We build circuit-board drilling lines, and each line goes to one customer's site. We need a loading station: a three-axis handling unit with a tray feeder that gives single small boards to the drilling machine.

1. Volume: 12 stations a year.
2. Boards: 8 x 17 x 1.6 mm, filled into trays by hand. At least 190 boards between fillings. One filling, trays included, weighs at most 30 N.
3. Full and empty trays are exchanged by hand, without tools. A tray put in back to front must not be fed.
4. The drilling machine's nest seats a board 160 mm above our bench top, 415 mm ahead of the middle of the bench bolt pattern and 105 mm to its right. Place boards within 0.2 mm of a taught point.
5. Working field at least 180 mm across, 310 mm front to back and 65 mm high, for later board types. At least 400 mm/s level and 80 mm/s upright.
6. Payload 0.5 kg. The tool mounting must also take 20 N for other tools.
7. Bench: a thick steel plate with six M8 holes, in two rows 590 mm apart at 417 mm pitch. We cut openings in it to your drawing.
8. Room: 700 mm wide, 970 mm deep, 750 mm above the bench top and 450 mm below it.
9. Mass at most 80 kg, without the control cabinet, which stands apart.
10. Supply: 230 V, at most 600 W, and dry air at 0.5 MPa. The station must lift off after unplugging, and no plug may fit a wrong socket.
11. It stands inside the line's guard. When the line's stop cuts power and air, nothing that is raised may drop.

We expect a special-machine builder with milling, turning, sheet metal, welding and printing in house, and suppliers for coating, grinding, castings, mouldings and catalogue automation parts.

The designer's answer:

Heights count from the top of the base plate, 10 mm above the bench. Sizes are in mm.

**What the boards and the nest ask**

1. The nest seats a board 150 above the base. Elsewhere in the field the fingers must pass over the feeder's side cover, whose top is at 218. Their tips start at 149, so Z needs about 70. I give it 77, with 200 across and 350 front to back.
2. A board weighs under 1 g. The loads that count are 20 N on the tool plate, 30 N of trays, and stopping the bridge, which I estimate at 12 kg with its slides.

**A bridge on two sides**

3. A cantilever on one Y slide needs fewer parts. At the far end of X the tool would hang 310 from that slide, whose ball tracks are 40 apart. Each 0.01 of give there becomes 0.08 at the tool. I carry the far end on a size 20 rail, 417 from the screw.
4. A flat 12 plate, 59 deep at its notch, would sag 0.14 at mid-span under the 56 N of cross slide and tool load (56 x 417³ / (48 x 69 000 x 8500)). A 12 x 124 upright on the plate brings that under 0.001, and also carries the X axis.
5. The driven side stands on two welded posts of 50 x 50 x 3 tube, 200 high. At the peak thrust of 1086 N each takes 543 N at 238 height, 218 above the foot of its tube: 543 x 218 / 8340 = 14 MPa.

**Three screw axes**

6. Plain air slides stop only at their ends, and a belt needs a separate guide. A U-channel ball-screw module has guide and drive in one section, 60 wide on Y and X and 50 on Z. Y and X use a 12 screw of 10 lead, Z an 8 screw of 2 lead. At 3000 rpm they run at 500 and 100 mm/s.
7. Force is 0.9 x 2π x torque / lead:

| Axis | Motor | Rated / peak | Need |
|---|---|---|---|
| Y | 200 W, 0.64 N m | 362 / 1086 N | 12 kg stopped from 500 mm/s in 7: 214 N, plus the turning parts |
| X | 100 W, 0.32 N m | 181 / 543 N | 4.2 kg likewise: 75 N |
| Z | 100 W, 0.32 N m, brake | 905 / 2714 N | about 30 N |

8. Each limit sensor trips 1 past the range. That leaves about 7 or more before a buffer on X and Y, and about 2 on the slow Z.
9. The cross slide hangs ahead of the X screw: 36 N x 53 plus 20 N x 85 is 3.6 N m. A size 15 rail 66 below the screw takes this as about 55 N.
10. An angular-contact pair at the motor end fixes each screw; the tail bearing floats. Bearing blocks sit on a dowel and a diamond pin. Two round dowels cannot take the ±0.07 that I allow between the hole pitches of channel and block; the diamond pin gives ±0.087.
11. The Y channel also holds a second slider without a nut. The first slow run pushes it to the motor end, where a spring plunger keeps it.

**Where the spent trays go**

12. Two lanes side by side need 2 x 210 = 420, and only 390 is free between posts and passive frame. So I use one lane on two levels. Full trays wait on four posts with lips at 101 and are picked from at about 190. Spent trays return at 80, under the stack, to a bay at the rear.
13. A tray holds 8 x 3 boards and is 10 thick. Nine reach 191, under the upper arm's sole at 200; a tenth would reach 201. Nine give 216 boards.
14. A tray is about 180 cm³. Nine in aluminium weigh 43 N, over the limit; in acetal they weigh 22 N.
15. The near posts are 12 wide and enter 13 wide notches in the tray. The far posts are 16 wide. A reversed tray meets a mouth of 195 with its 196. The walls, 210 apart, leave it 14 of play, so it stays on top only if it is set down within 1 of the right place; otherwise one side tips in.

**Lifts and shuttles**

16. The stack lift must stop at any height, so it has a stepper and a 12 x 4 ball screw: 0.9 x 2π x 0.6 N m / 4 mm = 848 N. The front lift has two positions, so a 32 bore air cylinder does: 691 mm² x 0.5 MPa = 345 N. A sleeve stops it 1 short of pressing the tray to the arm.
17. The upper shuttle holds a tray by two magnets and drives it by a lug. The air lift then takes the tray on two pins, and a side clamp presses it to a datum strip with 100 N.
18. The lower shuttle pushes the spent tray into the bay, where its 20° wedge slips under those already there. Eight trays weigh 20 N. At a friction of 0.25 that needs about 25 N of the shuttle's 100 N.

**Lines that move**

19. Thirteen lines pass through the Y chain, with a shelf between power and air and the signals. Eight go on through the X chain. Everything ends at two bulkhead sockets with different coding. Each kind of motor plug has its own keyed nose, and a small lug on it sits at another place for each axis.

**Making twelve a year**

- Base, deck, walls and passive frame: 6061 tooling plate of finished thickness, so only outlines, pockets and holes are cut.
- Housings, arms and brackets: 6061 milled from sawn blocks or flat bar. Twelve sets do not repay casting patterns.
- Posts: S235, welded, then faced at both ends, because welding pulls them.
- Covers and bay guides: 2 mm 5052, laser cut, bent where needed. Brackets that take threads are mostly 3 mm DC01.
- Collars and retainers: C45. Fingers: 304 stainless. Guide shafts: ground hardened stock.
- Trays: milled acetal. Two are in the parts list; the other seven of a filling are ordered with them.
- Bought: channels with their screws and sliders, rails, motors, cylinders, gripper, valves, sensors, chains and connectors.

**Building and reaching it**

1. Fit sockets and risers to the base. Build the deck aside with bushings, cylinder, nut carrier, rails and walls, and lower it on.
2. Fit shafts, platforms, tie plates and stepper. A slot in the tie plate and a cross hole in the motor plate let a key reach the coupling.
3. Fit shuttles, bay guides, valves, board, light barrier, clamp and stop, then the side cover.
4. Bolt on posts, bed and passive frame, then Y module, bridge, X module, adapter, Z module and tool.
5. For service, the side cover comes off by its own four screws with the bridge at the front.

**Check against the brief**

- Volume: met by the processes chosen.
- Boards per filling: met, 216. Filling weight: met, about 24 N with boards.
- Tray exchange by hand: met for full trays, from above. Under the spent ones the notches of the bay guides, 0.5 above the rails' dip, leave fingers 9.5 of height. This must be tried and, if too low, notches and dip deepened. Reversed tray: met. It lies in plain sight on top of the posts or tips in between them, and if the lift is started all the same, it can be pushed up to the magnets. A light barrier across the raised tray, at 197 and 8 in from its rear edge, then keeps the upper shuttle from leaving: a good tray's wedge reaches only 194 there (190 + 1 + 8 x tan 20°), a reversed tray's front end 200. The beam is 4 wide and so runs between 195 and 199.
- Nest position: met, at 179 of X's 200 and 13 short of Y's front end. Placing within 0.2: missed front to back. A pocket 18 long leaves the 17 long board ±0.5, and the fingers centre it only across. They must centre its length too, and then be tested.
- Field: met as travel, 200 x 350 x 77; over the feeder the full height is not free, and the upper arm, at 233, must move back before the tips, at 221, can pass. Speeds: met, 500 and 100 mm/s.
- Payload 0.5 kg and 20 N: met by the axes. The gripper's hold on 0.5 kg rests on small ramps under the part: to be tested.
- Bench pattern: met, 590 x 417. The drawing of the bench's openings is still owed; they must pass the plugs and, for lifting off, the tie plates of 193 x 184 and 235 x 180. Room: met, 630 x 875, 672 above the bench and 405 below.
- Mass: 68.5 kg by estimate; to be weighed.
- Power: to be tested. Motors 200 + 100 + 100 + 72 W, 24 W of controls and 10 W for the stack lift's brake make 506 W, before losses in the drives and short peaks, which must be worked out before release. Air at 0.5 MPa: met.
- Unplugging: met. Wrong sockets: met at the base, between different kinds of plug and between like ones. With one key for all, the three servos' power and encoder plugs would fit each other's motors, so their lugs, 1.5 wide, move by 2.5 from axis to axis. Where a maker has too few codings, that lead is wired in without a plug, as the feeder's sensor leads are at their board.
- Nothing drops: met with boards in the gripper; to be tested with a tray on the magnets; with 0.5 kg, missed if X or Y hits a buffer at full speed. Jaws that only air closes lose their force with it, so a spring of 12 N at the gripper's piston keeps them shut, with 4 N at each jaw (12 / 2 x 6 / 8.5). A board weighs 0.01 N. A part of 0.5 kg pushes each jaw open with 2.5 N at rest, on ramps of 45°. When X or Y runs into a 4 thick buffer at 500 mm/s, it pushes with at least 0.5 x 0.5² / (2 x 0.004) = 16 N, against 8.5 N from both jaws, or along Y against their friction alone. The spring must be stronger, or the fingers must hold such parts by shape. The hold must then be tested on the spring alone, and that test holds up the release. Z has a spring brake and the air lift a check valve. A tray hangs on permanent magnets, whose pull over the 0.1 gap must be tested against its 2.7 N. The stack lift's load turns its screw with about 0.04 N m, and a hand can be under the platform. A motor's detent is no brake, so a spring-applied one of 0.5 N m sits behind the stepper.

Weak spots that stay open: the stack lift runs without position feedback, so the controller must home it after every stop. The lower arm is slender, and a jam at full air could shift it on its two screws; it needs pins. The posts and the deck sit on pairs of round dowels; one of each pair must become a diamond pin, and their fit must be watched on the first build.

design.py (build123d, millimetres) builds the pieces and their assembly, and ends with product, the parts list, where each made piece names the folder of its shop programs. Its other words: bodies: what moves as one, the first standing still; joins: how the copies of a body hold; joints: a tree, each at 0 in the pose drawn; stops: copies that meet at the end of a range; loops: pins that close a linkage; couples: gears, screws, belts and cables; followers: pushed along until they touch; cables: drawn only; order: each copy with the way it comes from, and how far; show: about six seconds of the product at work; stands: false if it is held, hung or bolted down; mounted: what a wall, door or bench holds; along: threaded on before the wire is fixed; yearly: how many are made in a year; spec: the ratings, loads, sizes and flows of such a product; drives: what moves each axis; tools: tool points with their payload; unit: two parts of one bought reducer or screw. Part 1 of 5:

FILE: design.py
"""Three-axis gantry station with a two-level tray feeder, the loader of a circuit-board drilling line.

Up to nine full trays stand on four posts over the motor lift, which raises them until the top one jumps to the upper shuttle's magnets.
That shuttle brings it to the front, the air lift rises under it, and the shuttle slides off and waits behind while the tray is clamped and picked from.
The air lift lowers the spent tray to the rails. The lower shuttle pushes it under the posts into the bay, where it wedges itself under
those that came before. Both stacks are changed by hand, after 216 boards.
The front is +y and the driven side is -x. Heights count from the top of the base plate.
"""

import math
from functools import cache
from itertools import product as combinations
from types import SimpleNamespace as Sizes

from build123d import *


# ---------------------------------------------------------------- sizes

# Metric screws: pitch, tap drill, clearance hole, counterbore, cap head, key
METRIC = {
    2.5: Sizes(pitch=0.45, core=2.05, clear=2.9, bore=5, head=4.5, key=2),
    3: Sizes(pitch=0.5, core=2.5, clear=3.4, bore=6.5, head=5.5, key=2.5),
    4: Sizes(pitch=0.7, core=3.3, clear=4.5, bore=8, head=7, key=3),
    5: Sizes(pitch=0.8, core=4.2, clear=5.5, bore=9.5, head=8.5, key=4),
    6: Sizes(pitch=1, core=5, clear=6.6, bore=11, head=10, key=5),
    8: Sizes(pitch=1.25, core=6.8, clear=9, bore=14, head=13, key=6),
}
lead_in = 0.5  # chamfer of seats and spigots
sheet_t, bracket_t = 2, 3  # brackets that take threads are the thicker
bearing_grip, dowel_grip = 0.01, 0.02  # by which a seat is under a pressed ring or pin
diamond_play, diamond_land, diamond_angle = 0.04, 0.2, 30  # a diamond pin's head: under its hole, its lands by diameter, and its flats
nip = 0.1  # by which a fixed pair of bearings stands out for its retainer to clamp
end_float = 0.5  # of a screw's tail in its bearing, each way
overrun = 1  # from the end of an axis's range to where its limit sensor trips; X and Y then have 7 to stop in, and need 4
play = 0.05  # of guides that run on balls

# Base and posts
base_height = 415
base_w, base_l, base_t = 630, 875, 10
bench_x, bench_ys, bench_hole = 295, (-417, 0, 417), 9  # M8 into the bench
post_x, post_ys, post_h = -179, (334, -96), 200
tube_w, tube_wall, tube_r = 50, 3, 5
foot_l, cap_w, pad_t = 100, 80, 20
bed_y0, bed_y1, bed_t = -136, 374, 15
bed_top = post_h + bed_t
socket_places = ((-179, -225), (183, -155))  # for the gantry and for the feeder
socket_w, socket_l, socket_h, socket_body, socket_pitch = 40, 113, 8, (32, 82), 19
earth_place, lug_t, lug_l, lug_d = (-187, -320), 0.8, 16, 4.6

# Passive side
passive_x, passive_t, passive_h = 248, 24, 220
passive_y0, passive_y1 = -166, 394
toe_l, toe_h = 19, 15
passive_windows, passive_window_top = ((-102, 90), (138, 330)), 175
rail_pitch = 60
RAIL20 = Sizes(w=20, h=17.5, screw=5, sunk=8.5, block_w=44, block_l=76, steel_l=50, top=30, gap=4.5, holes=(18, 16), length=560, count=10)
RAIL15 = Sizes(w=15, h=15, screw=4, sunk=5.5, block_w=34, block_l=61, steel_l=40, top=28, gap=4.3, holes=(13, 13), length=280, count=5)

# Screw modules. In a module x runs along the screw from the motor end of the channel, and z up from its seat.
KK60 = Sizes(
    w=60, inner=40, h=28, floor=8, tracks=(14, 23), axis=23, floor_y=14, floor_screw=(5, 12),
    screw_d=12, stub=6, bearing=(8, 22, 7), nut=(1, 12, 5.5), tail=(6, 15, 5), clip=(5, 11),
    slider_l=66, slider_top=33, slider_holes=(15, 13), slider_screw=(5, 10),
    table_l=70, table_w=86, top=50, slot_w=66, slot_z=41.5, wing_y=38, wing_xs=(20, 29), wing_screw=5, dowel=4,
    cover_w=63, cover_z=44, cover_lap=15, cover_holes=(-9, 15, 12.5),
    housing_l=57, housing_z=1, boss=18, window=42, window_z=9.5, recess_z=34, access=7.5,
    end_t=10, end_step=4, end_y=25, end_zs=(7, 23), end_screw=4, flange_t=10, flange_zs=(15, 39),
    retainer=(37, 26, 4), retainer_y=15, buffer=(23, 4),
    sensor_z=12, flag_zs=(37, 45), flag_l=30,
)
KK50 = Sizes(
    w=50, inner=32, h=20, floor=6, tracks=(10, 16), axis=16, floor_y=10, floor_screw=(4, 10),
    screw_d=8, stub=5, bearing=(6, 17, 6), nut=(0.75, 10, 5), tail=(5, 11, 5), clip=(4, 9.3),
    slider_l=58, slider_top=26, slider_holes=(12, 10), slider_screw=(4, 8),
    table_l=60, table_w=70, top=40, slot_w=52, slot_z=33, wing_y=30, wing_xs=(22,), wing_screw=4, dowel=3,
    cover_w=50, cover_z=35, cover_lap=8, cover_holes=(-3.5, 16, 11),
    housing_l=60, housing_z=0, boss=15, window=35, window_z=3, recess_z=29, access=6.2,
    end_t=8, end_step=3, end_y=20.5, end_zs=(4, 16), end_screw=3, flange_t=9, flange_zs=(10, 24),
    retainer=(30, 19, 3), retainer_y=12, buffer=(17, 3),
    sensor_z=9, flag_zs=(29.5, 36.5), flag_l=23,
)
housing_foot, housing_end, window_r = 7, 9, 3
key_notch, housing_bore_l = (30, 3.5), 5  # width of the notch over the coupling's motor hub, and the wall that it leaves
spigot_d, spigot_h, flange_bore = 28, 2, 22
coupling_d, coupling_l, coupling_hub, coupling_gap, coupling_screw = 25, 28, 10, 4, 9
idle_at, idle_l, idle_top = 124, 52, 48
plunger_place, plunger_d, plunger_l, idle_buffer = (12, -25), 5, 15, (30, 17, 4)
flag_x, flag_w, flag_t = -10, 9, 1
sensor_l, sensor_w, sensor_h, sensor_ear, sensor_ear_t = 7, 12, 13, (7, 3), 2.5
tow_holes = (10, 42)  # in the side of a table

# Plugs: body and nose. Each nose has a cut corner as its key, and is too long or too thick for every other socket
PLUGS = {
    "Lead plug": Sizes(w=16, l=9, nose=(13, 4.5)),
    "Encoder plug": Sizes(w=21, l=20, nose=(9.5, 6.5)),
    "Brake plug": Sizes(w=10, l=9, nose=(7.5, 7.5)),
    "Stepper plug": Sizes(w=15, l=9, nose=(11, 5.5)),
}
plug_h, plug_depth, plug_key = 6, 4, 2
plug_lug, plug_lugs = (1.5, 0.7), {"Y": -2.5, "X": 0, "Z": 2.5}  # a lug on the nose, and its place on each axis: like plugs fit no other servo

# Servos with the usual 60 and 40 mm faces: pilot, bolt circle, shaft. Pads of the plugs: distance from the face, offset, length, width, height, turn.
SERVO60 = Sizes(w=60, length=89, cap=(54, 25), pilot=(50, 3), circle=70, screw=4, ears=(45, 135, 225, 315), ear_t=7, shaft=(11, 30),
                room=52, rotor=29, bearing=(30, 8), brake=0, heads=(32, 122, 212, 302),
                pads={"Lead plug": (46, 0, 19, 26, 33, 0), "Encoder plug": (76, 0, 22, 26, 32, 0)})
SERVO40 = Sizes(w=40, length=90, cap=(40, 25), pilot=(30, 2.5), circle=46, screw=4, ears=(135, 315), ear_t=5, shaft=(8, 25),
                room=34, rotor=18, bearing=(19, 6), brake=0, heads=(), pads={"Lead plug": (47, 6, 18, 28, 23, 0), "Encoder plug": (78, -5, 23, 26, 22, 0)})
SERVO40B = Sizes(**{**vars(SERVO40), "length": 130, "brake": 40,
                    "pads": {**SERVO40.pads, "Encoder plug": (118, -5, 23, 26, 22, 0), "Brake plug": (72, -6, 17, 19, 26, -15)}})
shield_circle, shield_head_d, shield_head_h = 61, 5, 4  # the screws of the rear shield

# Gantry
y_screw_x, y_channel_y, bridge_y = -169, -138, 205
bridge_z = bed_top + KK60.top
bridge_x0, bridge_x1, bridge_y0, bridge_y1, bridge_t = -214, 276, 163, 246, 12
bridge_notch = (-118, 220, 222)
bridge_top = bridge_z + bridge_t
upright_y, upright_t, upright_x1, upright_top, upright_step_x = 176, 12, 254, 401, -171
rib_xs, rib_t, rib_h, rib_l = (-188, passive_x), 12, 58, 70
spacer_w, spacer_lip = 56, 2
x_screw_z, x_channel_x, cross_x = 367, -108, -59
x_rail_x, x_rail_z, seat_w, seat_t = 40, 301, 20, 3
guard_x, guard_w, guard_foot, guard_h = 206, 40, 17, 36
adapter_y, adapter_t, adapter_w, adapter_z0, adapter_z1 = upright_y + KK60.top, 10, 70, 282, 435
x_spacer_y, x_spacer_l, x_spacer_w = upright_y + seat_t + RAIL15.top, 60, 36
z_channel_z, tool_z = 463, 353
tool_y, tool_t = adapter_y + adapter_t + KK50.top, 8
tool_x0, tool_x1, tool_arm_x, tool_top, tool_knee, tool_bottom = -35, 43, 4, 30, -71, -169
tool_rows = (((-11, 37), 21.5, 10, 7), ((6, 20.5), -34.5, 8, 5))  # columns, top hole, pitch, count
y_range, x_range, z_range = (-238, 112), (0, 200), (-5, 72)

# Gripper: 10 mm bore, two levers. Its origin is the foot of its body.
grip_x, grip_y, grip_z = -74, 316, 183
grip_w, grip_t, grip_h, grip_guide = 23, 16, 36, (29, 12, 7)
mount_w, mount_flange, mount_h = 30, (39, 9, 25), 49
lever_x, lever_z, lever_in, lever_down = 7.5, 5.5, 6, 8.5
jaw_x, jaw_t, jaw_w, jaw_tip, jaw_holes = 5.5, 4, 5, -19, (-10.8, -16.5)
finger_t, finger_w, finger_top, finger_knee, finger_tip, finger_blade = 5.5, 10, -7.5, -24, -34, 2
finger_lip = (0.8, 0.3)  # reach and land of the ramp that closes under a board
grip_stroke, grip_ports = 1.4, (19.5, 29)
grip_spring, grip_floor = (6, 9, 8), 12  # it pushes the piston up and so the jaws shut; drawn with them open

# Cable chains: width, height, outer radius, and from the middle of the bend the fixed end, the moving end and their tapers
# The lines lie `gap` apart, with a divider between unlike ones; in the Y chain a shelf parts power and air from the signals
LINE_D = {"sensor": 2, "Encoder plug": 5, "air": 4, "Brake plug": 4, "Lead plug": 5}
Z_SIGNALS, X_SIGNALS = ([(axis, "sensor", n) for n in range(3)] + [(axis, "Encoder plug", 0)] for axis in "ZX")
Z_FEEDS, X_FEEDS = [("Z", "air", 0), ("Z", "air", 1), ("Z", "Brake plug", 0), ("Z", "Lead plug", 0)], [("X", "Lead plug", 0)]
Y_CHAIN = Sizes(w=55, h=32, r=71, fixed=220, moving=80, taper=42, tiers=(Z_FEEDS + X_FEEDS, Z_SIGNALS + X_SIGNALS), gap=3)
X_CHAIN = Sizes(w=50, h=22, r=49, fixed=209, moving=113, taper=30, tiers=(Z_SIGNALS + Z_FEEDS,), gap=2)
chain_wall, chain_pitch, chain_hole, divider_t = 3, 20, (7, 15), 1
tube_clip, tube_clip_zs, tube_ys = (8, 23, 8), (292, 375), (15, 10)  # the gripper's tubes run down the adapter's edge
y_chain_x, y_chain_y, y_chain_z = -259.5, 84, post_h + 2
x_chain_x, x_chain_y, x_chain_z = 164, 166, upright_top + bracket_t
y_tray_y1 = 223
x_tray = (-50, 199, 140, 197)
y_tow_z, y_tow_x1, y_tow_leg = 335, -144, 27
x_tow_w, x_tow_y, x_tow_lip = 40, 203, 12

# Deck and tray lane
lane_x, lane_w = 21, 210
deck_z, deck_t = 42, 15
deck_top = deck_z + deck_t
deck_x0, deck_x1, deck_y0, deck_y1, deck_nose = -115, 225, -401, 284, (-102, 210, 219)
riser_t, riser_front, riser_toe = 15, 219, 18
short_riser, long_riser = (-104.5, -201), (216.5, -301)  # x, rear end
wall_t = 10
near_x, far_x = lane_x - lane_w / 2, lane_x + lane_w / 2
near_y0, near_y1, near_top, near_rear = -178, 207, 200, (-100, 210)
near_lines, near_spare = (87, 117, 147, 177), (-25, 197)
far_y0, far_y1, far_top = -227, 279, 197
far_slot = (-184, 222, 79, 93)
far_spares = ((262, 84), (262, 168), (229, 87), (227, 132))
stack_sensor_y, stack_sensor_d, stack_sensor_l, far_lug = -122, 8, 40, 9
corner_w, corner_t = 21, 10
low_level, high_level = 80, 190
track_x, track_w, track_y0, track_dip = 89, 20, -372, (-330, -245, 70)
track_rib, tray_groove = (3, 2), (4.5, 2.5)  # a rib on each rail guides the tray
tray_w, tray_t = 196, 10
tray_ys, tray_notch, tray_corner = (-90, 90), (60, 5), 3
tray_recess, recess_y = (156, 137, 5), 5  # the lifts' platforms enter it
wedge_angle, wedge_tip, toe_rise = 20, 1, 2.5  # the tray's rear wedge slips under the front toe of the one before
tray_cam = (84, 88, 1)  # the front edge stands back by 1, but for a ramp and a land at its far corner
pocket_columns, pocket_rows, pocket_y = (19, 8), (21, 3), 44  # pitch and count; all lie ahead of the upper arm
pocket_size, pocket_mouth, mouth_r, relief_size = (8.6, 18, 3.2), 1.2, 0.5, (17, 12)  # for a board 8 x 17 x 1.6 and the open fingers
corner_relief = (3, 8.3, 1.6)  # place and radius of the rounds that free the board's corners
locators, locator_d, locator_hole, locator_mouth = ((60, -25), (-60, -25)), 5, 6.2, 1.5
stud_d, stud_head, stud_grip, stud_sunk = 10, (13, 1.2), 0.1, 1.3
handover = 1  # either lift stops so far short of pressing a tray to the upper arm
stack_level, stack_top, stack_y, stack_play, stack_key = 101, 188, 56, 0.5, 4  # the near posts stand in two notches of each tray
near_post_w, far_post_w = 12, 16  # the far posts are too wide for those notches
stack_lip, stack_lead_in, stack_relief = (14, 4), (1, 8), 2
work_y, store_y, bay_y = 107, -88, -278
tray_front = work_y + tray_ys[1]
guide_x, guide_l, guide_h, guide_flange, guide_foot, guide_flare = 102, 198, 132, 52, 20, 9
guide_notch, guide_gates, guide_spare = (-50, 31, 13.5), (35, 42), (8, 63, 3)
cover_x1, cover_y0, cover_top = 206, -229, 218
cover_port, cover_notch = (151, 142, 30), (166, -102, 137)
cover_block, cover_block_ys = (12, 24, 20), (200, -60)
deck_cable_way, tube_hole, lead_hole = (184, 204, -200, -108), (30, 10, 11), (-85, 325.5, 11)
cable_way_r, grommet_t, grommet_flange = 8, 1, 2

# Shuttles and clamps
RODLESS = Sizes(w=36, h=24, cap_l=15, cap_h=23, table_l=70, table_y=14, cap_y=13, bore=16, switch=(20, 4, 5), switch_z=6.5)
low_stroke, high_stroke = work_y - bay_y, work_y - store_y
low_x, low_y, high_z = 160, 212, 168
low_arm_t, low_arm_x0, low_arm_x1, low_bar, low_tail, nose = 10, -13, 191, (85, 96), 7, (52, 8)
nose_gap, striker = 2, (10, 4)  # the nose waits clear of the tray, and a tab meets the damper
high_arm_t, high_arm_top, high_foot, link_x, link_t = 20, 233, (-5, 75), 150, 12
gusset, gusset_h, gusset_y, gusset_hole = (104, 140), 12, 26, 132
arm_lug, lug_play = (14, 10, 2), (0.8, 1.5)  # root, tip and height of the lug that drives the tray; its play across and along
magnet_d, magnet_t, magnet_x, magnet_sunk = 10, 2, 16, 0.1
damper_x, damper_z, damper_w, damper_t, damper_end = 185, 81, 18, 12, 294
damper_stroke, damper_spare = 8, 0.5
clamp_y, clamp_z, clamp_x1, clamp_body = 97, 158, -95, (42, 64, 30)
clamp_stroke, clamp_open = 10, 5  # the jaw meets the tray in mid-stroke
shelf_l, shelf_t, clamp_jaw = 36, 10, (6, 71, 37)
datum_l, datum_h, tray_lead_in = 100, 11, 1.5  # the rising tray slides past the chamfers
stop_x, stop_y, stop_z, stop_body, stop_stroke = 110, 215.5, 167, (55, 17, 32), 10
stop_block, stop_block_x, stop_block_y, stop_bolt = (17, 8, 50), 91.5, 221, (90, 194.5)
stop_shelf, stop_step = (16, 28, 17), (-7.5, -4, 3.5)
valve_y, valve_z, valve_size, valve_count, valve_pitch, valve_end = 65, 122, (90, 44, 28), 5, 12, 38
board_y, board_z, board_size, board_holes, board_gap = -55, 121, (130, 46, 1.6), (61, 19), 5
board_jacks = {"trunk": (-50, 0), "valves": (46, -8), "sensor 9": (30, -16), "barrier": (-38, 16),
               **{f"sensor {n + 1}": (13 * (n % 4) - 22, 16 if n > 3 else -16) for n in range(8)}}
rodless_ports, clamp_ports, stop_rods = (6, 16), (-11, -24), (8.5, 23.5)

# Air lift: 32 mm bore, adjustable stroke, nose M24 x 2, rod M10 x 1.25
air_y, air_shafts = 112, (52, 55)
platform_z, platform_t, platform_l, air_platform_w, motor_platform_w = 60, 12, 132, 141, 150
platform_top, raised_top = platform_z + platform_t, high_level + tray_recess[2] - handover
air_stroke, sleeve_l = raised_top - platform_top, 48
tie_z, tie_t = -167, 10
air_tie, air_tie_y, air_tie_hole = (193, 184), 118, (84, 76)
cylinder_z, cylinder_flange, hang_block, hang_x = -27, (64, 38, 4), (10, 40), 25
barrel_d, barrel_bore, barrel_l, cap_d, cap_l, rod_d, nose_d = 33.6, 32, 189, 37, 17.5, 12, 24
port_angle, port_zs, reed_zs = 230, (-40, -204), (-55, -189)
BUSH12 = Sizes(d=12, outer=21, length=57, flange=42, t=6, circle=32)  # LMF12L
BUSH16 = Sizes(d=16, outer=28, length=37, flange=48, t=6, circle=38)  # LMF16

# Motor lift: NEMA 23 stepper, ball screw 12 x 4
lift_stroke, lift_shaft_x, lift_lead = 130, 61, 4
lift_top = raised_top - lift_stroke  # so that the tie plate meets the hangers before the last tray meets the upper arm
lift_z, deck_pocket = lift_top - platform_t, (1.5, 1)  # the platform sinks into the deck; its room at the sides and below
nut_plate, nut_plate_z, hanger_t, hanger_x, hanger_z, hanger_leg = (186, 110, 15), 9, 12, 91, -27, 30
angle_l, angle_t, angle_top_t, angle_hole_z = 28, 10, 9, -15
LIFT_NUT = Sizes(d=12, outer=24, length=28, flange=40, t=6, circle=32)  # SFK1204
lift_bearing, lift_shoulder, keeper_x = (8, 22, 7), 19.6, 14  # 608, kept in by two screw heads
motor_tie, motor_tie_x, motor_tie_y = (235, 180), 24, -109
tie_slot, tie_slot_ys = (3, 33, 46), (-163, -70)  # passes the sensors, and lets a key reach the coupling
motor_plate_z, motor_plate_t, motor_plate_w, motor_plate_r = -191, 15, 60, 15
key_hole, spigot_seat, spigot_play = 6.5, 2.5, 0.02
stepper_w, stepper_l, stepper_holes, stepper_pilot, stepper_ear = 56, 76, 47.14, 38.1, 10
stepper_lead_z = -250
lift_brake = (48, 35)  # diameter and length; it leaves the motor's screws in reach
shaft_spigot, shaft_flats, washer_d, washer_t = 12, (14, 10), 30, 6
bar_y, bar_w, bar_t, bar_z, bar_slot, bar_notch = -166.5, 27, 8, -156, (-150, -91), (-47, -16, 8)
lift_sensor_zs, lift_lens_y = (-132, -113), 9.5
lift_flag_x, lift_flag_t, lift_flag_ys, lift_flag_zs = 37, 6, (-180, -164, -154), (-133, -110)

# ---------------------------------------------------------------- places

UP, DOWN, RIGHT, LEFT, FRONT, BACK = (0, 0, 1), (0, 0, -1), (1, 0, 0), (-1, 0, 0), (0, 1, 0), (0, -1, 0)
BASE = Pos(0, 0, base_height)


def place(x, y, z, x_dir=RIGHT, z_dir=UP):
    return BASE * Location(Plane((x, y, z), x_dir, z_dir))


def grid(*axes):
    """Every point with one of the given values on each axis."""
    return list(combinations(*(a if isinstance(a, (tuple, list)) else (a,) for a in axes)))


def both(half, middle=0):
    return (middle - half, middle + half)


def row(middle, pitch, count):
    return [middle + pitch * (k - (count - 1) / 2) for k in range(count)]


def run_of(rise):
    """The length in which a tray's wedge rises by so much."""
    return rise / math.tan(math.radians(wedge_angle))


def lanes(lines, gap):
    """The middles of lines that lie side by side, from the middle of their band."""
    diameters = [LINE_D[kind] for _, kind, _ in lines]
    return {line: sum(diameters[:n]) + diameters[n] / 2 + gap * n - (sum(diameters) + gap * (len(lines) - 1)) / 2 for n, line in enumerate(lines)}


def polar(r, angle):
    return (r * math.cos(math.radians(angle)), r * math.sin(math.radians(angle)))


def bolt_circle(centres, d, z):
    return [(x + u, y + v, z) for x, y in centres for u, v in (polar(d / 2, a) for a in (45, 135, 225, 315))]


POSTS = [place(post_x, y, 0) for y in post_ys]
BED = place(post_x, 0, post_h)
PASSIVE = place(passive_x, 0, 0)
PASSIVE_RAIL = place(passive_x, (passive_y0 + passive_y1) / 2, passive_h, FRONT)
PASSIVE_BLOCK = place(passive_x, bridge_y, passive_h, FRONT)
SOCKETS = [place(x, y, 0) for x, y in socket_places]
EARTH = place(*earth_place, 0)
Y_TRAY = place(post_x - cap_w / 2, 0, post_h)
Y_LOOP = place(y_chain_x, y_chain_y, y_chain_z, FRONT)
BRIDGE = place(0, bridge_y, bridge_z)
SPACER = place(passive_x, bridge_y, passive_h + RAIL20.top)
UPRIGHT = place(0, upright_y, bridge_top)
RIBS = [place(x, upright_y, bridge_top) for x in rib_xs]
SEAT = place(x_rail_x, upright_y, x_rail_z, RIGHT, FRONT)
X_RAIL = SEAT * Pos(0, 0, seat_t)
X_BLOCK = place(cross_x, upright_y + seat_t, x_rail_z, RIGHT, FRONT)
X_SPACER = X_BLOCK * Pos(0, 0, RAIL15.top)
GUARD = place(guard_x, upright_y, x_screw_z, RIGHT, FRONT)
Y_TOW = place(bridge_x0, upright_y - upright_t, y_tow_z)
X_TRAY = place(0, x_chain_y, upright_top)
X_LOOP = place(x_chain_x, x_chain_y, x_chain_z)
X_TOW = place(cross_x, adapter_y, x_screw_z + KK60.table_w / 2)
ADAPTER = place(cross_x, adapter_y, x_screw_z)
TUBE_CLIPS = [place(cross_x + adapter_w / 2, adapter_y + adapter_t / 2, z) for z in tube_clip_zs]
TOOL = place(cross_x, tool_y, tool_z)
MOUNT = place(grip_x, tool_y + tool_t, tool_z + tool_bottom)
GRIPPER = place(grip_x, grip_y, grip_z)
JAWS = [GRIPPER, GRIPPER * Rot(0, 0, 180)]
RISERS = [place(x, 0, 0) for x, _ in (short_riser, long_riser)]
DECK = place(0, 0, deck_z)
NEAR, FAR = place(near_x, 0, deck_top), place(far_x, 0, deck_top)
CORNER = place(near_x, tray_front, deck_top)
TRACKS = [place(x, 0, deck_top) for x in both(track_x, lane_x)]
GUIDES = [place(x, bay_y, deck_top) for x in both(guide_x, lane_x)]
COVER = place(cover_x1, 0, deck_top)
COVER_BLOCKS = [place(cover_x1 - sheet_t - cover_block[0] / 2, y, deck_top) for y in cover_block_ys]
TRAYS = [place(lane_x, work_y, z) for z in (low_level, high_level)]
pocket_xs, pocket_ys = row(0, *pocket_columns), row(pocket_y, *pocket_rows)
tray_wedge = ((tray_ys[0] + run_of(tray_t - wedge_tip), tray_t), (tray_ys[0], wedge_tip))  # crest and foot, as y and z
tray_toe = ((tray_ys[1] - run_of(toe_rise), 0), (tray_ys[1], toe_rise))
stack_ys, far_post_t = both(stack_y, store_y), (lane_w - tray_w) / 2 - stack_play
near_post_t = far_post_t + stack_key
NEAR_POSTS = [place(near_x, y, stack_level) for y in stack_ys]
FAR_POSTS = [place(far_x, y, stack_level, LEFT) for y in stack_ys]
stack_sensor_z = high_level + tray_t - handover
STACK_SENSOR = place(far_x, stack_sensor_y, stack_sensor_z, FRONT, RIGHT)
barrier_y, barrier_z = store_y + tray_ys[0] + 8, high_level + 7  # over the wedge of a good tray, but under the top of a reversed one
BARRIER = [place(x, barrier_y, barrier_z, FRONT, way) for x, way in ((far_x, RIGHT), (near_x, LEFT))]
LOW_TABLE = place(low_x, low_y, deck_top, FRONT)
HIGH_TABLE = place(far_x + wall_t, work_y, high_z, FRONT, RIGHT)
LOW_ARM = place(0, low_y, deck_top + RODLESS.h)
HIGH_ARM = place(0, work_y, high_level + tray_t)
LINK = place(far_x + wall_t + RODLESS.h, work_y, high_z)
MAGNETS = [HIGH_ARM * Pos(x, 0, magnet_sunk) for x in both(magnet_x, lane_x)]
STUDS = [tray * Pos(x, 0, tray_recess[2] + stud_sunk) for tray in TRAYS for x in both(magnet_x)]
LOW_SWITCHES, HIGH_SWITCHES = ([table * Pos(x, -(RODLESS.w + RODLESS.switch[1]) / 2, RODLESS.switch_z) for x in (-stroke, 0)]
                               for table, stroke in ((LOW_TABLE, low_stroke), (HIGH_TABLE, high_stroke)))
DAMPER_BRACKET = place(damper_x, deck_y1, deck_top)
DAMPER = place(damper_x, deck_y1, damper_z, RIGHT, FRONT)
CLAMP = place(clamp_x1, clamp_y, clamp_z)
SHELF = place(near_x - wall_t, clamp_y, clamp_z)
CLAMP_JAW = place(lane_x - tray_w / 2, clamp_y, clamp_z + 1)
DATUM = place(far_x, work_y, far_top)
STOP = place(stop_x, stop_y, stop_z)
STOP_BLOCK = place(stop_block_x, stop_block_y, stop_z + stop_body[2] / 2)
STOP_BOLT = place(stop_bolt[0], tray_front, stop_bolt[1], RIGHT, FRONT)
VALVES = place(far_x + wall_t, valve_y, valve_z, FRONT, RIGHT)
BOARD = place(far_x + wall_t + board_gap, board_y, board_z, FRONT, RIGHT)
AIR = place(lane_x, air_y, 0)
air_shaft_places = grid(both(air_shafts[0], lane_x), both(air_shafts[1], air_y))
AIR_BUSHES = [place(x, y, deck_z) for x, y in air_shaft_places]
AIR_PLATFORM, AIR_TIE = place(lane_x, work_y, platform_z), place(lane_x, air_tie_y, tie_z)
CYLINDER = place(lane_x, air_y, cylinder_z)
HANG_BLOCKS = [place(x, air_y, deck_z) for x in both(hang_x, lane_x)]
REEDS = [AIR * Pos(0, 0, reed_zs[0]) * Rot(0, 0, 180), AIR * Pos(0, 0, reed_zs[1]) * Rot(180, 0, 0)]
LIFT = place(lane_x, store_y, 0)
lift_shaft_places = grid(both(lift_shaft_x, lane_x), store_y)
nut_plate_top = nut_plate_z + nut_plate[2]
NUT_PLATE = LIFT * Pos(0, 0, nut_plate_z)
LIFT_BUSHES = [place(x, y, nut_plate_top) for x, y in lift_shaft_places]
HANGERS = [LIFT * Rot(0, 0, a) * Pos(hanger_x, 0, 0) for a in (0, 180)]
angle_y = (nut_plate[1] - hanger_leg) / 2
ANGLES = [hanger * Pos(0, y, nut_plate_z) for hanger in HANGERS for y in both(angle_y)]
LIFT_PLATFORM, LIFT_TIE = LIFT * Pos(0, 0, lift_z), place(lane_x, store_y, tie_z)
LIFT_FLAG = place(lift_flag_x, 0, tie_z + tie_t)
MOTOR_PLATE = LIFT * Pos(0, 0, motor_plate_z)
lift_coupling_z = 5
STEPPER_PLUG = place(lane_x, store_y - stepper_w / 2, stepper_lead_z, LEFT)
SENSOR_BAR = place(lane_x, bar_y, 0)
LIFT_SENSORS = [place(lane_x, bar_y, z) for z in lift_sensor_zs]

# ---------------------------------------------------------------- features


def profile(*corners, mode=Mode.ADD):
    """A closed outline in the open sketch. A third number rounds its corner, or bevels it if negative."""
    face = Face(Wire.make_polygon([c[:2] for c in corners]))
    for u, v, *r in corners:
        if r and r[0]:
            corner = face.vertices().sort_by_distance((u, v, 0))[:1]
            face = face.fillet_2d(r[0], corner) if r[0] > 0 else face.chamfer_2d(-r[0], -r[0], corner)
    add(face, mode=mode)


def span(u0, u1, v0, v1, r=0, mode=Mode.ADD):
    profile((u0, v0, r), (u1, v0, r), (u1, v1, r), (u0, v1, r), mode=mode)


def strip(*line, t=sheet_t):
    """The section of a bent sheet about its middle line; the inside radius is one thickness."""
    points = [Vector(p) for p in line]
    ways = [(b - a).normalized() for a, b in zip(points, points[1:])]
    sides = {1: [], -1: []}
    for point, a, b in zip(points, [ways[0], *ways], [*ways, ways[-1]]):
        out, turn = Vector(-a.Y - b.Y, a.X + b.X) * (t / 2 / (1 + a.dot(b))), a.cross(b).Z
        for side, corners in sides.items():
            corner = point + out * side
            corners.append((corner.X, corner.Y, 0 if abs(turn) < 1e-6 else t if turn * side > 0 else 2 * t))
    profile(*sides[1], *sides[-1][::-1])


def brick(x0, x1, y0, y1, z0, z1, mode=Mode.ADD):
    with Locations(((x0 + x1) / 2, (y0 + y1) / 2, (z0 + z1) / 2)):
        Box(abs(x1 - x0), abs(y1 - y0), abs(z1 - z0), mode=mode)


def spun(*corners):
    """The solid that an outline of (radius, z) sweeps about z."""
    return Solid.revolve(Face(Wire.make_polygon([(r, 0, z) for r, z in corners])), 360, Axis.Z)


def facing(way, *points):
    return [Location(Plane(p, z_dir=way)) for p in points]


def sink(places, *corners):
    """A hole of the given (radius, depth) outline at each place, cut along its -z."""
    cutter = spun((0, 0), *((r, -depth) for r, depth in corners), *([(0, -corners[-1][1])] if corners[-1][0] else []))
    add([spot * cutter for spot in places], mode=Mode.SUBTRACT)


def drill(places, d, depth):
    sink(places, (d / 2, 0), (d / 2, depth))


def seat(places, d, depth, edge=lead_in):
    """A bored or reamed seat with its lead-in."""
    sink(places, (d / 2 + edge, 0), (d / 2, edge), (d / 2, depth))


def fairlead(places, d, depth):
    """A way for leads or tubes, with both edges broken."""
    sink(places, (d / 2 + 1, 0), (d / 2, 1), (d / 2, depth - 1), (d / 2 + 1, depth))


def thread(places, size, depth):
    """A blind thread, with the tap drill's run-out and point under it."""
    core, floor = METRIC[size].core / 2, depth + 2 * METRIC[size].pitch
    sink(places, (size / 2, 0), (size / 2, depth), (core, depth), (core, floor), (0, floor + 0.36 * core))


def peg(places, d, length):
    add([spot * Solid.make_cylinder(d / 2, length) for spot in places])


def way_of(frame, way):
    return [round(v, 6) for v in (Location((0, 0, 0), frame.orientation) * Pos(way)).position]


class Fasteners:
    """A set of like fasteners that look along `way`; their copies are numbered in the order of the sets."""

    sets = []

    def __init__(self, piece, way, points, frame):
        first = sum(len(s.spots) for s in self.sets if s.piece == piece)
        self.piece, self.way = piece, way_of(frame, way)
        self.spots = [frame * spot for spot in facing(way, *points)]
        self.copies = [f"{piece}-{first + k + 1}" for k in range(len(points))]
        self.sets.append(self)

    def within(self, frame, depth=0):
        return [frame.inverse() * spot * Pos(0, 0, -depth) for spot in self.spots]


class Screws(Fasteners):
    """The points lie on the outer face. The screws pass `grip` before their thread, and their heads lie `sunk` under that face."""

    def __init__(self, size, length, way, points, grip, sunk=0, head="Cap", frame=BASE):
        super().__init__(f"{head} screw M{size}x{length}", way, points, frame)
        self.size, self.length, self.grip, self.sunk, self.head = size, length, grip, sunk, head
        self.depth = math.ceil(2 * (length + sunk - grip + 1.5 * METRIC[size].pitch)) / 2

    def clear(self, frame):
        m, spots = METRIC[self.size], self.within(frame)
        if self.head == "Flat":
            sink(spots, (1.12 * self.size, 0), (m.clear / 2, 1.12 * self.size - m.clear / 2), (m.clear / 2, self.grip))
        elif self.sunk:
            sink(spots, (m.bore / 2, 0), (m.bore / 2, self.sunk), (m.clear / 2, self.sunk), (m.clear / 2, self.grip))
        else:
            drill(spots, m.clear, self.grip)

    def tap(self, frame, through=0):
        spots = self.within(frame, self.grip)
        drill(spots, self.size, through) if through else thread(spots, self.size, self.depth)

    def threads(self, frame, through=0):
        ends = zip(self.within(frame, self.grip), self.within(frame, self.grip + (through or self.depth)))
        return [{"male": False, "d": self.size, "pitch": METRIC[self.size].pitch, "from": list(a.position), "to": list(b.position)} for a, b in ends]

    def solid(self):
        return make_screw(self.head, self.size, self.length)

    def step(self):
        return {"put": self.copies, "from": self.way, "travel": self.length + self.sunk + 2}


class Dowels(Fasteners):
    """ISO 2338 pins. The points lie on the face that they stand out of, and they are pressed `sunk` deep.
    With `wall`, they are driven from behind through a wall so thick."""

    kind = "Dowel"

    def __init__(self, d, length, way, points, sunk, frame=BASE, wall=0):
        super().__init__(f"{self.kind} {d}x{length}", way, points, frame)
        self.d, self.length, self.sunk, self.wall = d, length, sunk, wall

    def ream(self, frame, through=0, mate=False):
        """The holes of the piece that holds the pins, or of its mate."""
        behind = 0 if mate else self.wall
        spots, through = [spot * Rot(180 * bool(mate or behind), 0, 0) for spot in self.within(frame, behind)], through or behind
        r, depth = (self.d / 2, self.length - self.sunk + 0.5) if mate else ((self.d - dowel_grip) / 2, self.sunk + 0.5)
        pilot = self.d / 2 - 0.1
        end = [(r, through)] if through else [(r, depth), (pilot, depth), (pilot, depth + 1), (0, depth + 1 + 0.36 * pilot)]
        sink(spots, (r + 0.3, 0), (r, 0.3), *end)

    def solid(self):
        return make_dowel(self.d, self.length)

    def step(self):
        if self.wall:
            return {"put": self.copies, "from": [0 - v for v in self.way], "travel": self.wall + self.length - self.sunk + 2}
        return {"put": self.copies, "from": self.way, "travel": self.sunk + 2}


class DiamondPin(Dowels):
    """Its lands lie square to the line to its `partner`: it stops the mate turning about that dowel, and leaves their distance free."""

    kind = "Diamond pin"

    def __init__(self, d, length, way, point, partner, sunk, frame=BASE, wall=0):
        super().__init__(d, length, way, [point], sunk, frame, wall)
        self.spots = [frame * Location(Plane(point, Vector(partner) - Vector(point), way))]

    def solid(self):
        return make_diamond_pin(self.d, self.length)


class PinPair(list):
    """A dowel at the first point and a diamond pin at the second, in like holes."""

    def __init__(self, d, length, way, points, sunk, **more):
        first, second = points
        super().__init__([Dowels(d, length, way, [first], sunk, **more), DiamondPin(d, length, way, second, first, sunk, **more)])

    def ream(self, frame, through=0, mate=False):
        for pin in self:
            pin.ream(frame, through, mate)


def fitted(piece):
    """Every copy of one size of screw or pin, in its place."""
    return [spot * Pos(0, 0, -s.sunk) * s.solid() for s in Fasteners.sets if s.piece == piece for spot in s.spots]


# Screws and nuts in metal go in with a medium thread locker, and shims set the spacers on the two rail blocks


class Module:
    """One screw module in its place, with its own screws. `number` counts the modules of one size."""

    def __init__(self, name, k, number, frame, length, lead, at, travel, floor_xs, sensor_xs, servo):
        self.name, self.k, self.number, self.frame, self.length, self.lead = name, k, number, frame, length, lead
        self.at, self.sensor_xs, self.servo = at, sensor_xs, servo
        self.along, self.back, self.side, self.up = (way_of(frame, w) for w in (RIGHT, LEFT, FRONT, UP))
        self.face = -k.housing_l - k.flange_t
        self.table = frame * Pos(at, 0, 0)
        self.flag = self.table * Pos(flag_x, k.table_w / 2, k.flag_zs[1])
        self.blade = (sensor_xs[0] - at - min(travel) + overrun - flag_x, sensor_xs[-1] - at - max(travel) - overrun - flag_x)
        self.flange, self.motor = self.on_axis(-k.housing_l), self.on_axis(self.face)
        self.end_block, self.retainer = frame * Pos(length, 0, 0), self.on_axis(nip)
        self.bearings = [self.on_axis(nip - k.bearing[2] * n) for n in (2, 1)]
        self.collar, self.nut = self.on_axis(-k.boss - 0.5), self.on_axis(-k.boss - 0.5 - k.nut[2])
        self.coupling = self.on_axis(coupling_gap - k.housing_l)
        self.plugs = {plug: self.motor * Pos(x, top, -z) * Rot(0, turn, 0) for plug, (z, x, _, _, top, turn) in servo.pads.items()}
        self.tail, self.clip = self.on_axis(length + k.end_t - k.tail[2] - lead_in), self.on_axis(length + k.end_t)
        self.buffers = [self.on_axis(nip + k.retainer[2]), self.on_axis(length - k.buffer[1])]
        self.sensor_y = k.table_w / 2 - 7
        self.sensors = [frame * Pos(x, self.sensor_y, k.sensor_z) for x in sensor_xs]

        e, (cover_x, cover_y, end_cover_y) = k.end_screw, k.cover_holes
        self.floor_screws = Screws(*k.floor_screw, UP, grid(floor_xs, both(k.floor_y), k.floor), k.floor, k.floor_screw[0] + 0.2, frame=frame)
        self.housing_screws = Screws(e, 4 * e, LEFT, grid(-housing_foot, both(k.end_y), k.end_zs), housing_foot, frame=frame)
        self.end_screws = Screws(e, 4 + 2 * e, RIGHT, grid(length + k.end_t - k.end_step, both(k.end_y), k.end_zs), k.end_t - k.end_step, frame=frame)
        between = sum(k.end_zs) / 2  # two pins at each end put the bearings on the nut's line
        self.housing_dowels = PinPair(3, 10, RIGHT, grid(0, both(k.end_y), between), 5, frame=frame)
        self.end_dowels = PinPair(3, 10, LEFT, grid(length, both(k.end_y), between), 5, frame=frame, wall=k.end_t - k.end_step)
        self.retainer_screws = Screws(3, 10, RIGHT, grid(nip + k.retainer[2], both(k.retainer_y), k.axis), nip + k.retainer[2], head="Button", frame=frame)
        under = servo.pilot[1] if servo.pilot[0] > 2 * k.end_y - 8 else 0  # the larger pilot lies over the heads
        self.flange_screws = Screws(e, 10 if under else 12, LEFT, grid(self.face, both(k.end_y), k.flange_zs), k.flange_t, e + 0.2 + under, frame=frame)
        ears = [(*polar(servo.circle / 2, a), -servo.ear_t) for a in servo.ears]
        self.motor_screws = Screws(servo.screw, 4 * servo.screw - 4, DOWN, ears, servo.ear_t, frame=self.motor)
        self.table_screws = self.slider_screws(at)
        self.dowels = PinPair(k.dowel, 4 + 2 * k.dowel, UP, grid(at, both(k.wing_y), k.top), 6, frame=frame)
        self.flag_screws = Screws(3, 5, FRONT, grid(at + flag_x, k.table_w / 2 + flag_t, k.flag_zs), flag_t, head="Button", frame=frame)
        ears = [(x + sensor_ear[0], self.sensor_y + sensor_ear_t, k.sensor_z + sensor_ear[1]) for x in sensor_xs]
        self.sensor_screws = Screws(2.5, 5, FRONT, ears, sensor_ear_t, frame=frame)
        top = k.cover_z + sheet_t
        holes = grid(cover_x, both(cover_y), top) + grid(length + k.end_t / 2, both(end_cover_y), top)
        self.cover_screws = Screws(3, 6, UP, holes, sheet_t, head="Button", frame=frame)

    def on_axis(self, x):
        """A place on the screw's axis whose z runs along the screw and whose y is the module's up."""
        return self.frame * Location(Plane((x, 0, self.k.axis), FRONT, RIGHT))

    def slider_screws(self, at):
        k = self.k
        holes = grid(both(k.slider_holes[0], at), both(k.slider_holes[1]), k.slot_z)
        return Screws(*k.slider_screw, UP, holes, k.slot_z - k.slider_top, k.slider_screw[0] + 0.5, frame=self.frame)

    def shared(self, piece, count=1):
        """The names of this module's copies of a piece that all modules of its size use."""
        return [f"{piece} {self.k.w}-{count * (self.number - 1) + n + 1}" for n in range(count)]

    def own(self, *pieces):
        return [f"{self.name} {piece}-1" for piece in pieces]


Y = Module("Y", KK60, 1, place(y_screw_x, y_channel_y, bed_top, FRONT), 500, 10, bridge_y - y_channel_y, y_range,
           (40, 165, 290, 415), (46, 350, 450), SERVO60)
X = Module("X", KK60, 2, place(x_channel_x, upright_y, x_screw_z, RIGHT, FRONT), 300, 10, cross_x - x_channel_x, x_range,
           (8, 102, 196, 290), (46, 139, 268), SERVO40)
Z = Module("Z", KK50, 1, place(cross_x, adapter_y + adapter_t, z_channel_z, DOWN, FRONT), 150, 2, z_channel_z - tool_z, [-z for z in z_range],
           (37, 73, 145), (39, 83, 126), SERVO40B)
MODULES = (Y, X, Z)
IDLE = Y.frame * Pos(idle_at, 0, 0)
IDLE_BUFFER, PLUNGER = Y.on_axis(idle_at + idle_l / 2), IDLE * Pos(*plunger_place, KK60.h)
idle_screws = Y.slider_screws(idle_at)

# Frame
foot_y, cap_hole = foot_l / 2 - 10, cap_w / 2 - 10
post_screws = Screws(8, 20, DOWN, [p for y in post_ys for p in grid(both(15, post_x), both(foot_y, y), -base_t)], base_t, head="Flat")
post_dowels = Dowels(6, 20, UP, [p for y in post_ys for p in grid(post_x, both(foot_y, y), 0)], base_t)
bed_screws = Screws(6, 20, UP, [p for y in post_ys for p in grid(both(cap_hole, post_x), both(cap_hole, y), bed_top)], bed_t, 6.5)
toe_screws = Screws(8, 25, DOWN, grid(passive_x, (passive_y0 - toe_l / 2, passive_y1 + toe_l / 2), -base_t), base_t, head="Flat")
passive_screws = Screws(8, 25, DOWN, grid(passive_x, row((passive_y0 + passive_y1) / 2, 248, 3), -base_t), base_t, head="Flat")
passive_rail_screws = Screws(5, 20, UP, grid(row(0, rail_pitch, RAIL20.count), 0, RAIL20.h), RAIL20.h, RAIL20.sunk, frame=PASSIVE_RAIL)
socket_screws = Screws(4, 12, UP, [p for x, y in socket_places for p in grid(both(14, x), both(51, y), 4)], 4, head="Button")
earth_screw = Screws(5, 10, UP, [(0, 0, lug_t)], lug_t, head="Button", frame=EARTH)
y_tray_screws = Screws(4, 10, LEFT, grid(-bracket_t, row(55, 160, 3), 11), bracket_t, head="Button", frame=Y_TRAY)
y_fixed_screws = Screws(3, 6, UP, grid(chain_hole[0] - Y_CHAIN.fixed, both(chain_hole[1]), chain_wall), chain_wall, head="Button", frame=Y_LOOP)

# Bridge
bridge_screws = Screws(5, 16, UP, grid(both(KK60.wing_xs[0]), both(KK60.wing_y), KK60.top + bridge_t), bridge_t, 5.5, frame=Y.table)
spacer_t = bridge_z - passive_h - RAIL20.top
spacer_screws = Screws(5, 25, UP, grid(both(RAIL20.holes[1], passive_x), both(RAIL20.holes[0], bridge_y), bridge_top), bridge_t + spacer_t, 7.5)
upright_screws = Screws(6, 20, DOWN, grid(row(20, 100, 5), upright_y - upright_t / 2, bridge_z), bridge_t, 6.5)
rib_foot_screws = Screws(5, 16, DOWN, grid(rib_xs, (200, 232), bridge_z), bridge_t, 5.5)
rib_back_screws = Screws(5, 20, BACK, grid(rib_xs, upright_y - upright_t, (296, 322)), upright_t, head="Flat")
x_rail_screws = Screws(4, 20, UP, grid(row(0, rail_pitch, RAIL15.count), 0, RAIL15.h), RAIL15.h + seat_t, RAIL15.sunk, frame=X_RAIL)
guard_screws = Screws(4, 8, UP, grid(11, both(15), sheet_t), sheet_t, head="Button", frame=GUARD)
y_tow_screws = Screws(4, 10, BACK, grid((10, 60), -bracket_t, -15), bracket_t, head="Button", frame=Y_TOW)
y_upper = 2 * Y_CHAIN.r - Y_CHAIN.h
y_moving_screws = Screws(3, 6, UP, grid(chain_hole[0] - Y_CHAIN.moving, both(chain_hole[1]), y_upper + chain_wall), chain_wall, head="Button", frame=Y_LOOP)
x_tray_screws = Screws(3, 10, UP, grid(row(80, 100, 3), upright_y - upright_t / 2, x_chain_z), bracket_t, head="Flat")
x_fixed_screws = Screws(3, 6, UP, grid(chain_hole[0] - X_CHAIN.fixed, both(chain_hole[1]), chain_wall), chain_wall, head="Button", frame=X_LOOP)

# Cross slide and tool
x_spacer_t = adapter_y - x_spacer_y
x_block_screws = Screws(4, 16, UP, grid(both(RAIL15.holes[0]), both(RAIL15.holes[1]), x_spacer_t), x_spacer_t, 8, frame=X_SPACER)
x_spacer_screws = Screws(5, 12, UP, grid(both(23), 0, x_spacer_t + adapter_t), adapter_t, 5.5, frame=X_SPACER)
adapter_screws = Screws(5, 12, UP, grid(both(KK60.wing_xs[1]), both(KK60.wing_y), KK60.top + adapter_t), adapter_t, 5.5, frame=X.table)
x_tow_screws = Screws(3, 8, BACK, grid(both(tow_holes[0]), -KK60.table_w / 2 - bracket_t, tow_holes[1]), bracket_t, head="Button", frame=X.table)
x_upper = 2 * X_CHAIN.r - X_CHAIN.h
x_moving_screws = Screws(3, 6, UP, grid(chain_hole[0] - X_CHAIN.moving, both(chain_hole[1]), x_upper + chain_wall), chain_wall, head="Button", frame=X_LOOP)

tube_clip_screws = Screws(3, 10, RIGHT, [(clip.position.X + tube_clip[0], clip.position.Y, z) for clip, z in zip(TUBE_CLIPS, tube_clip_zs)], tube_clip[0], 3.5)
tool_screws = Screws(4, 10, UP, grid(both(KK50.wing_xs[0]), both(KK50.wing_y), KK50.top + tool_t), tool_t, 4.5, frame=Z.table)
mount_screws = Screws(4, 12, BACK, grid(0, -tool_t, (7, 40)), tool_t, 4.5, frame=MOUNT)
mount_dowels = PinPair(3, 10, BACK, grid(both(10), 0, 32), 6, frame=MOUNT)
gripper_screws = Screws(3, 25, FRONT, grid(both(8), grip_t / 2, 13.5), grip_t, frame=GRIPPER)
finger_screws = [Screws(2.5, 6, RIGHT, grid(jaw_x + jaw_t + finger_t, 0, jaw_holes), finger_t, 3, frame=jaw) for jaw in JAWS]

# Deck
riser_screws = Screws(6, 16, UP, [p for x, y in (short_riser, long_riser) for p in grid(x, (y - riser_toe / 2, riser_front + riser_toe / 2), toe_h)], toe_h, 8)
deck_screws = Screws(6, 20, UP, [p for x, y in (short_riser, long_riser) for p in grid(x, (y + 20, 0, riser_front - 20), deck_top)], deck_t, 6.5)
deck_dowels = Dowels(6, 20, UP, grid((short_riser[0], long_riser[0]), -30, deck_z), 10)
near_screws = Screws(5, 20, DOWN, grid(near_x - wall_t / 2, row(10, 110, 4), deck_z), deck_t, 5.5)
far_screws = Screws(5, 20, DOWN, grid(far_x + wall_t / 2, row(26, 150, 4), deck_z), deck_t, 5.5)
corner_screws = Screws(4, 12, LEFT, grid(near_x - wall_t, tray_front + corner_t / 2, near_lines), wall_t, 4.5)
rib_top = low_level + track_rib[1]
track_screws = Screws(5, 20, UP, grid(both(track_x, lane_x), row(-25, 130, 4), rib_top), rib_top - deck_top, 14)
stack_post_zs = (120, 170)
near_post_screws = Screws(3, 12, RIGHT, grid(near_x + near_post_t, stack_ys, stack_post_zs), near_post_t, 3.5)
far_post_screws = Screws(3, 10, LEFT, grid(far_x - far_post_t, stack_ys, stack_post_zs), far_post_t, 3.5)
guide_screws = Screws(4, 10, UP, grid(both(guide_x + 12, lane_x), (bay_y - 80, bay_y + 30), deck_top + sheet_t), sheet_t, head="Button")
cover_block_screws = Screws(4, 20, DOWN, [(b.position.X, y, deck_z) for b in COVER_BLOCKS for y in both(7, b.position.Y)], deck_t, 4.5)
cover_side_screws = Screws(4, 8, RIGHT, grid(cover_x1, cover_block_ys, deck_top + 12), sheet_t, head="Button")
cover_rear_screws = Screws(4, 10, BACK, grid(far_x + wall_t / 2, cover_y0, (110, 180)), sheet_t, head="Button")


def rodless_screws(table, stroke):
    ends = both((stroke + RODLESS.table_l + RODLESS.cap_l) / 2, -stroke / 2)
    return Screws(4, 25, UP, grid(ends, both(RODLESS.cap_y), RODLESS.cap_h), RODLESS.cap_h, 5, frame=table)


# Shuttles and clamps
low_screws, high_screws = rodless_screws(LOW_TABLE, low_stroke), rodless_screws(HIGH_TABLE, high_stroke)
low_arm_screws = Screws(4, 12, UP, grid(0, both(RODLESS.table_y), RODLESS.h + low_tail), low_tail, frame=LOW_TABLE)
link_foot = 7
link_screws = Screws(4, 12, UP, grid(0, both(RODLESS.table_y), RODLESS.h + link_foot), link_foot, frame=HIGH_TABLE)
arm_joint = (work_y + (gusset_y - high_arm_t / 2) / 2, high_arm_top - gusset_h / 2)
high_arm_screws = Screws(4, 16, RIGHT, grid(link_x + link_t, both(6, arm_joint[0]), arm_joint[1]), link_t, 4.5)
high_arm_dowels = PinPair(3, 16, LEFT, grid(link_x, both(14, arm_joint[0]), arm_joint[1]), 10, wall=link_t)
damper_screws = Screws(4, 20, DOWN, grid(both(5, damper_x), deck_y1 - damper_t / 2, deck_z), deck_t, 4.5)
shelf_screws = Screws(4, 16, RIGHT, grid(near_x, both(24, clamp_y), clamp_z - shelf_t / 2), wall_t, 4.5)
clamp_screws = Screws(4, 30, UP, grid((-10, -28), both(13), clamp_body[2]), clamp_body[2], 8, frame=CLAMP)
clamp_jaw_screws = Screws(3, 8, RIGHT, grid(0, both(12), (7, 21)), clamp_jaw[0], 3.5, frame=CLAMP_JAW)
datum_t = (lane_w - tray_w) / 2
datum_screws = Screws(3, 10, LEFT, grid(-datum_t, both(30), -datum_h / 2), datum_t, 3.5, frame=DATUM)
stop_screws = Screws(3, 16, DOWN, grid(stop_shelf[0] / 2, both(5), -stop_shelf[2]), stop_shelf[2], 4.5, frame=STOP)
stop_shelf_screws = Screws(3, 12, RIGHT, grid(stop_shelf[0] + wall_t, both(10.5), -8), wall_t, 3.5, frame=STOP)
stop_block_screws = Screws(4, 10, FRONT, grid(0, stop_block[1], row(0, 20, 3)), stop_block[1], 4.5, frame=STOP_BLOCK)
valve_screws = Screws(4, 20, UP, grid(both(valve_size[0] / 2 - 5), both(15), 12), 12, frame=VALVES)
board_screws = Screws(3, 12, UP, grid(both(board_holes[0]), both(board_holes[1]), board_size[2]), board_size[2] + board_gap, frame=BOARD)

# Lifts
air_bush_screws = Screws(4, 10, DOWN, bolt_circle(air_shaft_places, BUSH12.circle, deck_z - BUSH12.t), BUSH12.t, 4)
hang_screws = Screws(5, 20, UP, grid(both(hang_x, lane_x), both(12, air_y), deck_top), deck_t, 5.5)
cylinder_screws = Screws(5, 12, DOWN, grid(both(hang_x), both(11), 0), cylinder_flange[2], head="Button", frame=CYLINDER)
reed_screws = [Screws(3, 8, FRONT, [(22, 8, 0)], 3, frame=reed) for reed in REEDS]
air_top_screws = Screws(6, 16, UP, [(x, y, platform_top) for x, y in air_shaft_places], platform_t, 6.5)
air_tie_screws = Screws(6, 14, DOWN, [(x, y, tie_z) for x, y in air_shaft_places], tie_t, 6.5)
air_pins, lift_pins = (Dowels(locator_d, 12, UP, [(x, y + ahead, platform_t) for x, y in locators], 7, frame=platform)  # the stop cams the tray back onto the air lift's
                       for platform, ahead in ((AIR_PLATFORM, (locator_hole - locator_d) / 2), (LIFT_PLATFORM, 0)))
hanger_screws = Screws(6, 20, UP, grid(both(hanger_x + hanger_t / 2, lane_x), both(35, store_y), deck_top), deck_t, 6.5)
angle_holes = both(9, angle_y) + both(9, -angle_y)
angle_screws = [Screws(5, 16, RIGHT, grid(hanger_t, angle_holes, angle_hole_z), hanger_t, 5.5, frame=hanger) for hanger in HANGERS]
nut_plate_screws = Screws(5, 16, UP, grid(both(hanger_x - 20), both(angle_y), nut_plate_top), nut_plate[2], 7, frame=LIFT)
lift_bush_screws = Screws(4, 10, UP, bolt_circle(lift_shaft_places, BUSH16.circle, nut_plate_top), BUSH16.t, 4)
lift_nut_screws = Screws(3, 10, UP, bolt_circle([(lane_x, store_y)], LIFT_NUT.circle, nut_plate_top), LIFT_NUT.t, 3.2)
lift_top_screws = Screws(8, 16, UP, [(x, y, lift_top) for x, y in lift_shaft_places], platform_t, 8.2)
keeper_screws = Screws(4, 8, DOWN, grid(both(keeper_x), 0, 0), 0, head="Button", frame=LIFT_PLATFORM)
motor_plate_screws = Screws(8, 20, DOWN, [(x, y, motor_plate_z) for x, y in lift_shaft_places], motor_plate_t - spigot_seat, 8.2)
stepper_screws = Screws(4, 20, DOWN, grid(both(stepper_holes / 2), both(stepper_holes / 2), -stepper_ear), stepper_ear, frame=MOTOR_PLATE)
bar_screws = Screws(4, 20, UP, grid(lane_x - bar_t / 2, both(7, bar_y), deck_top), deck_t, 4.5)
lift_sensor_screws = Screws(3, 20, RIGHT, grid(lane_x + 8, bar_y, lift_sensor_zs), 8 + bar_t)
lift_flag_screws = Screws(3, 16, DOWN, grid(lift_flag_x, both(4, sum(lift_flag_ys[:2]) / 2), tie_z), tie_t, head="Button")
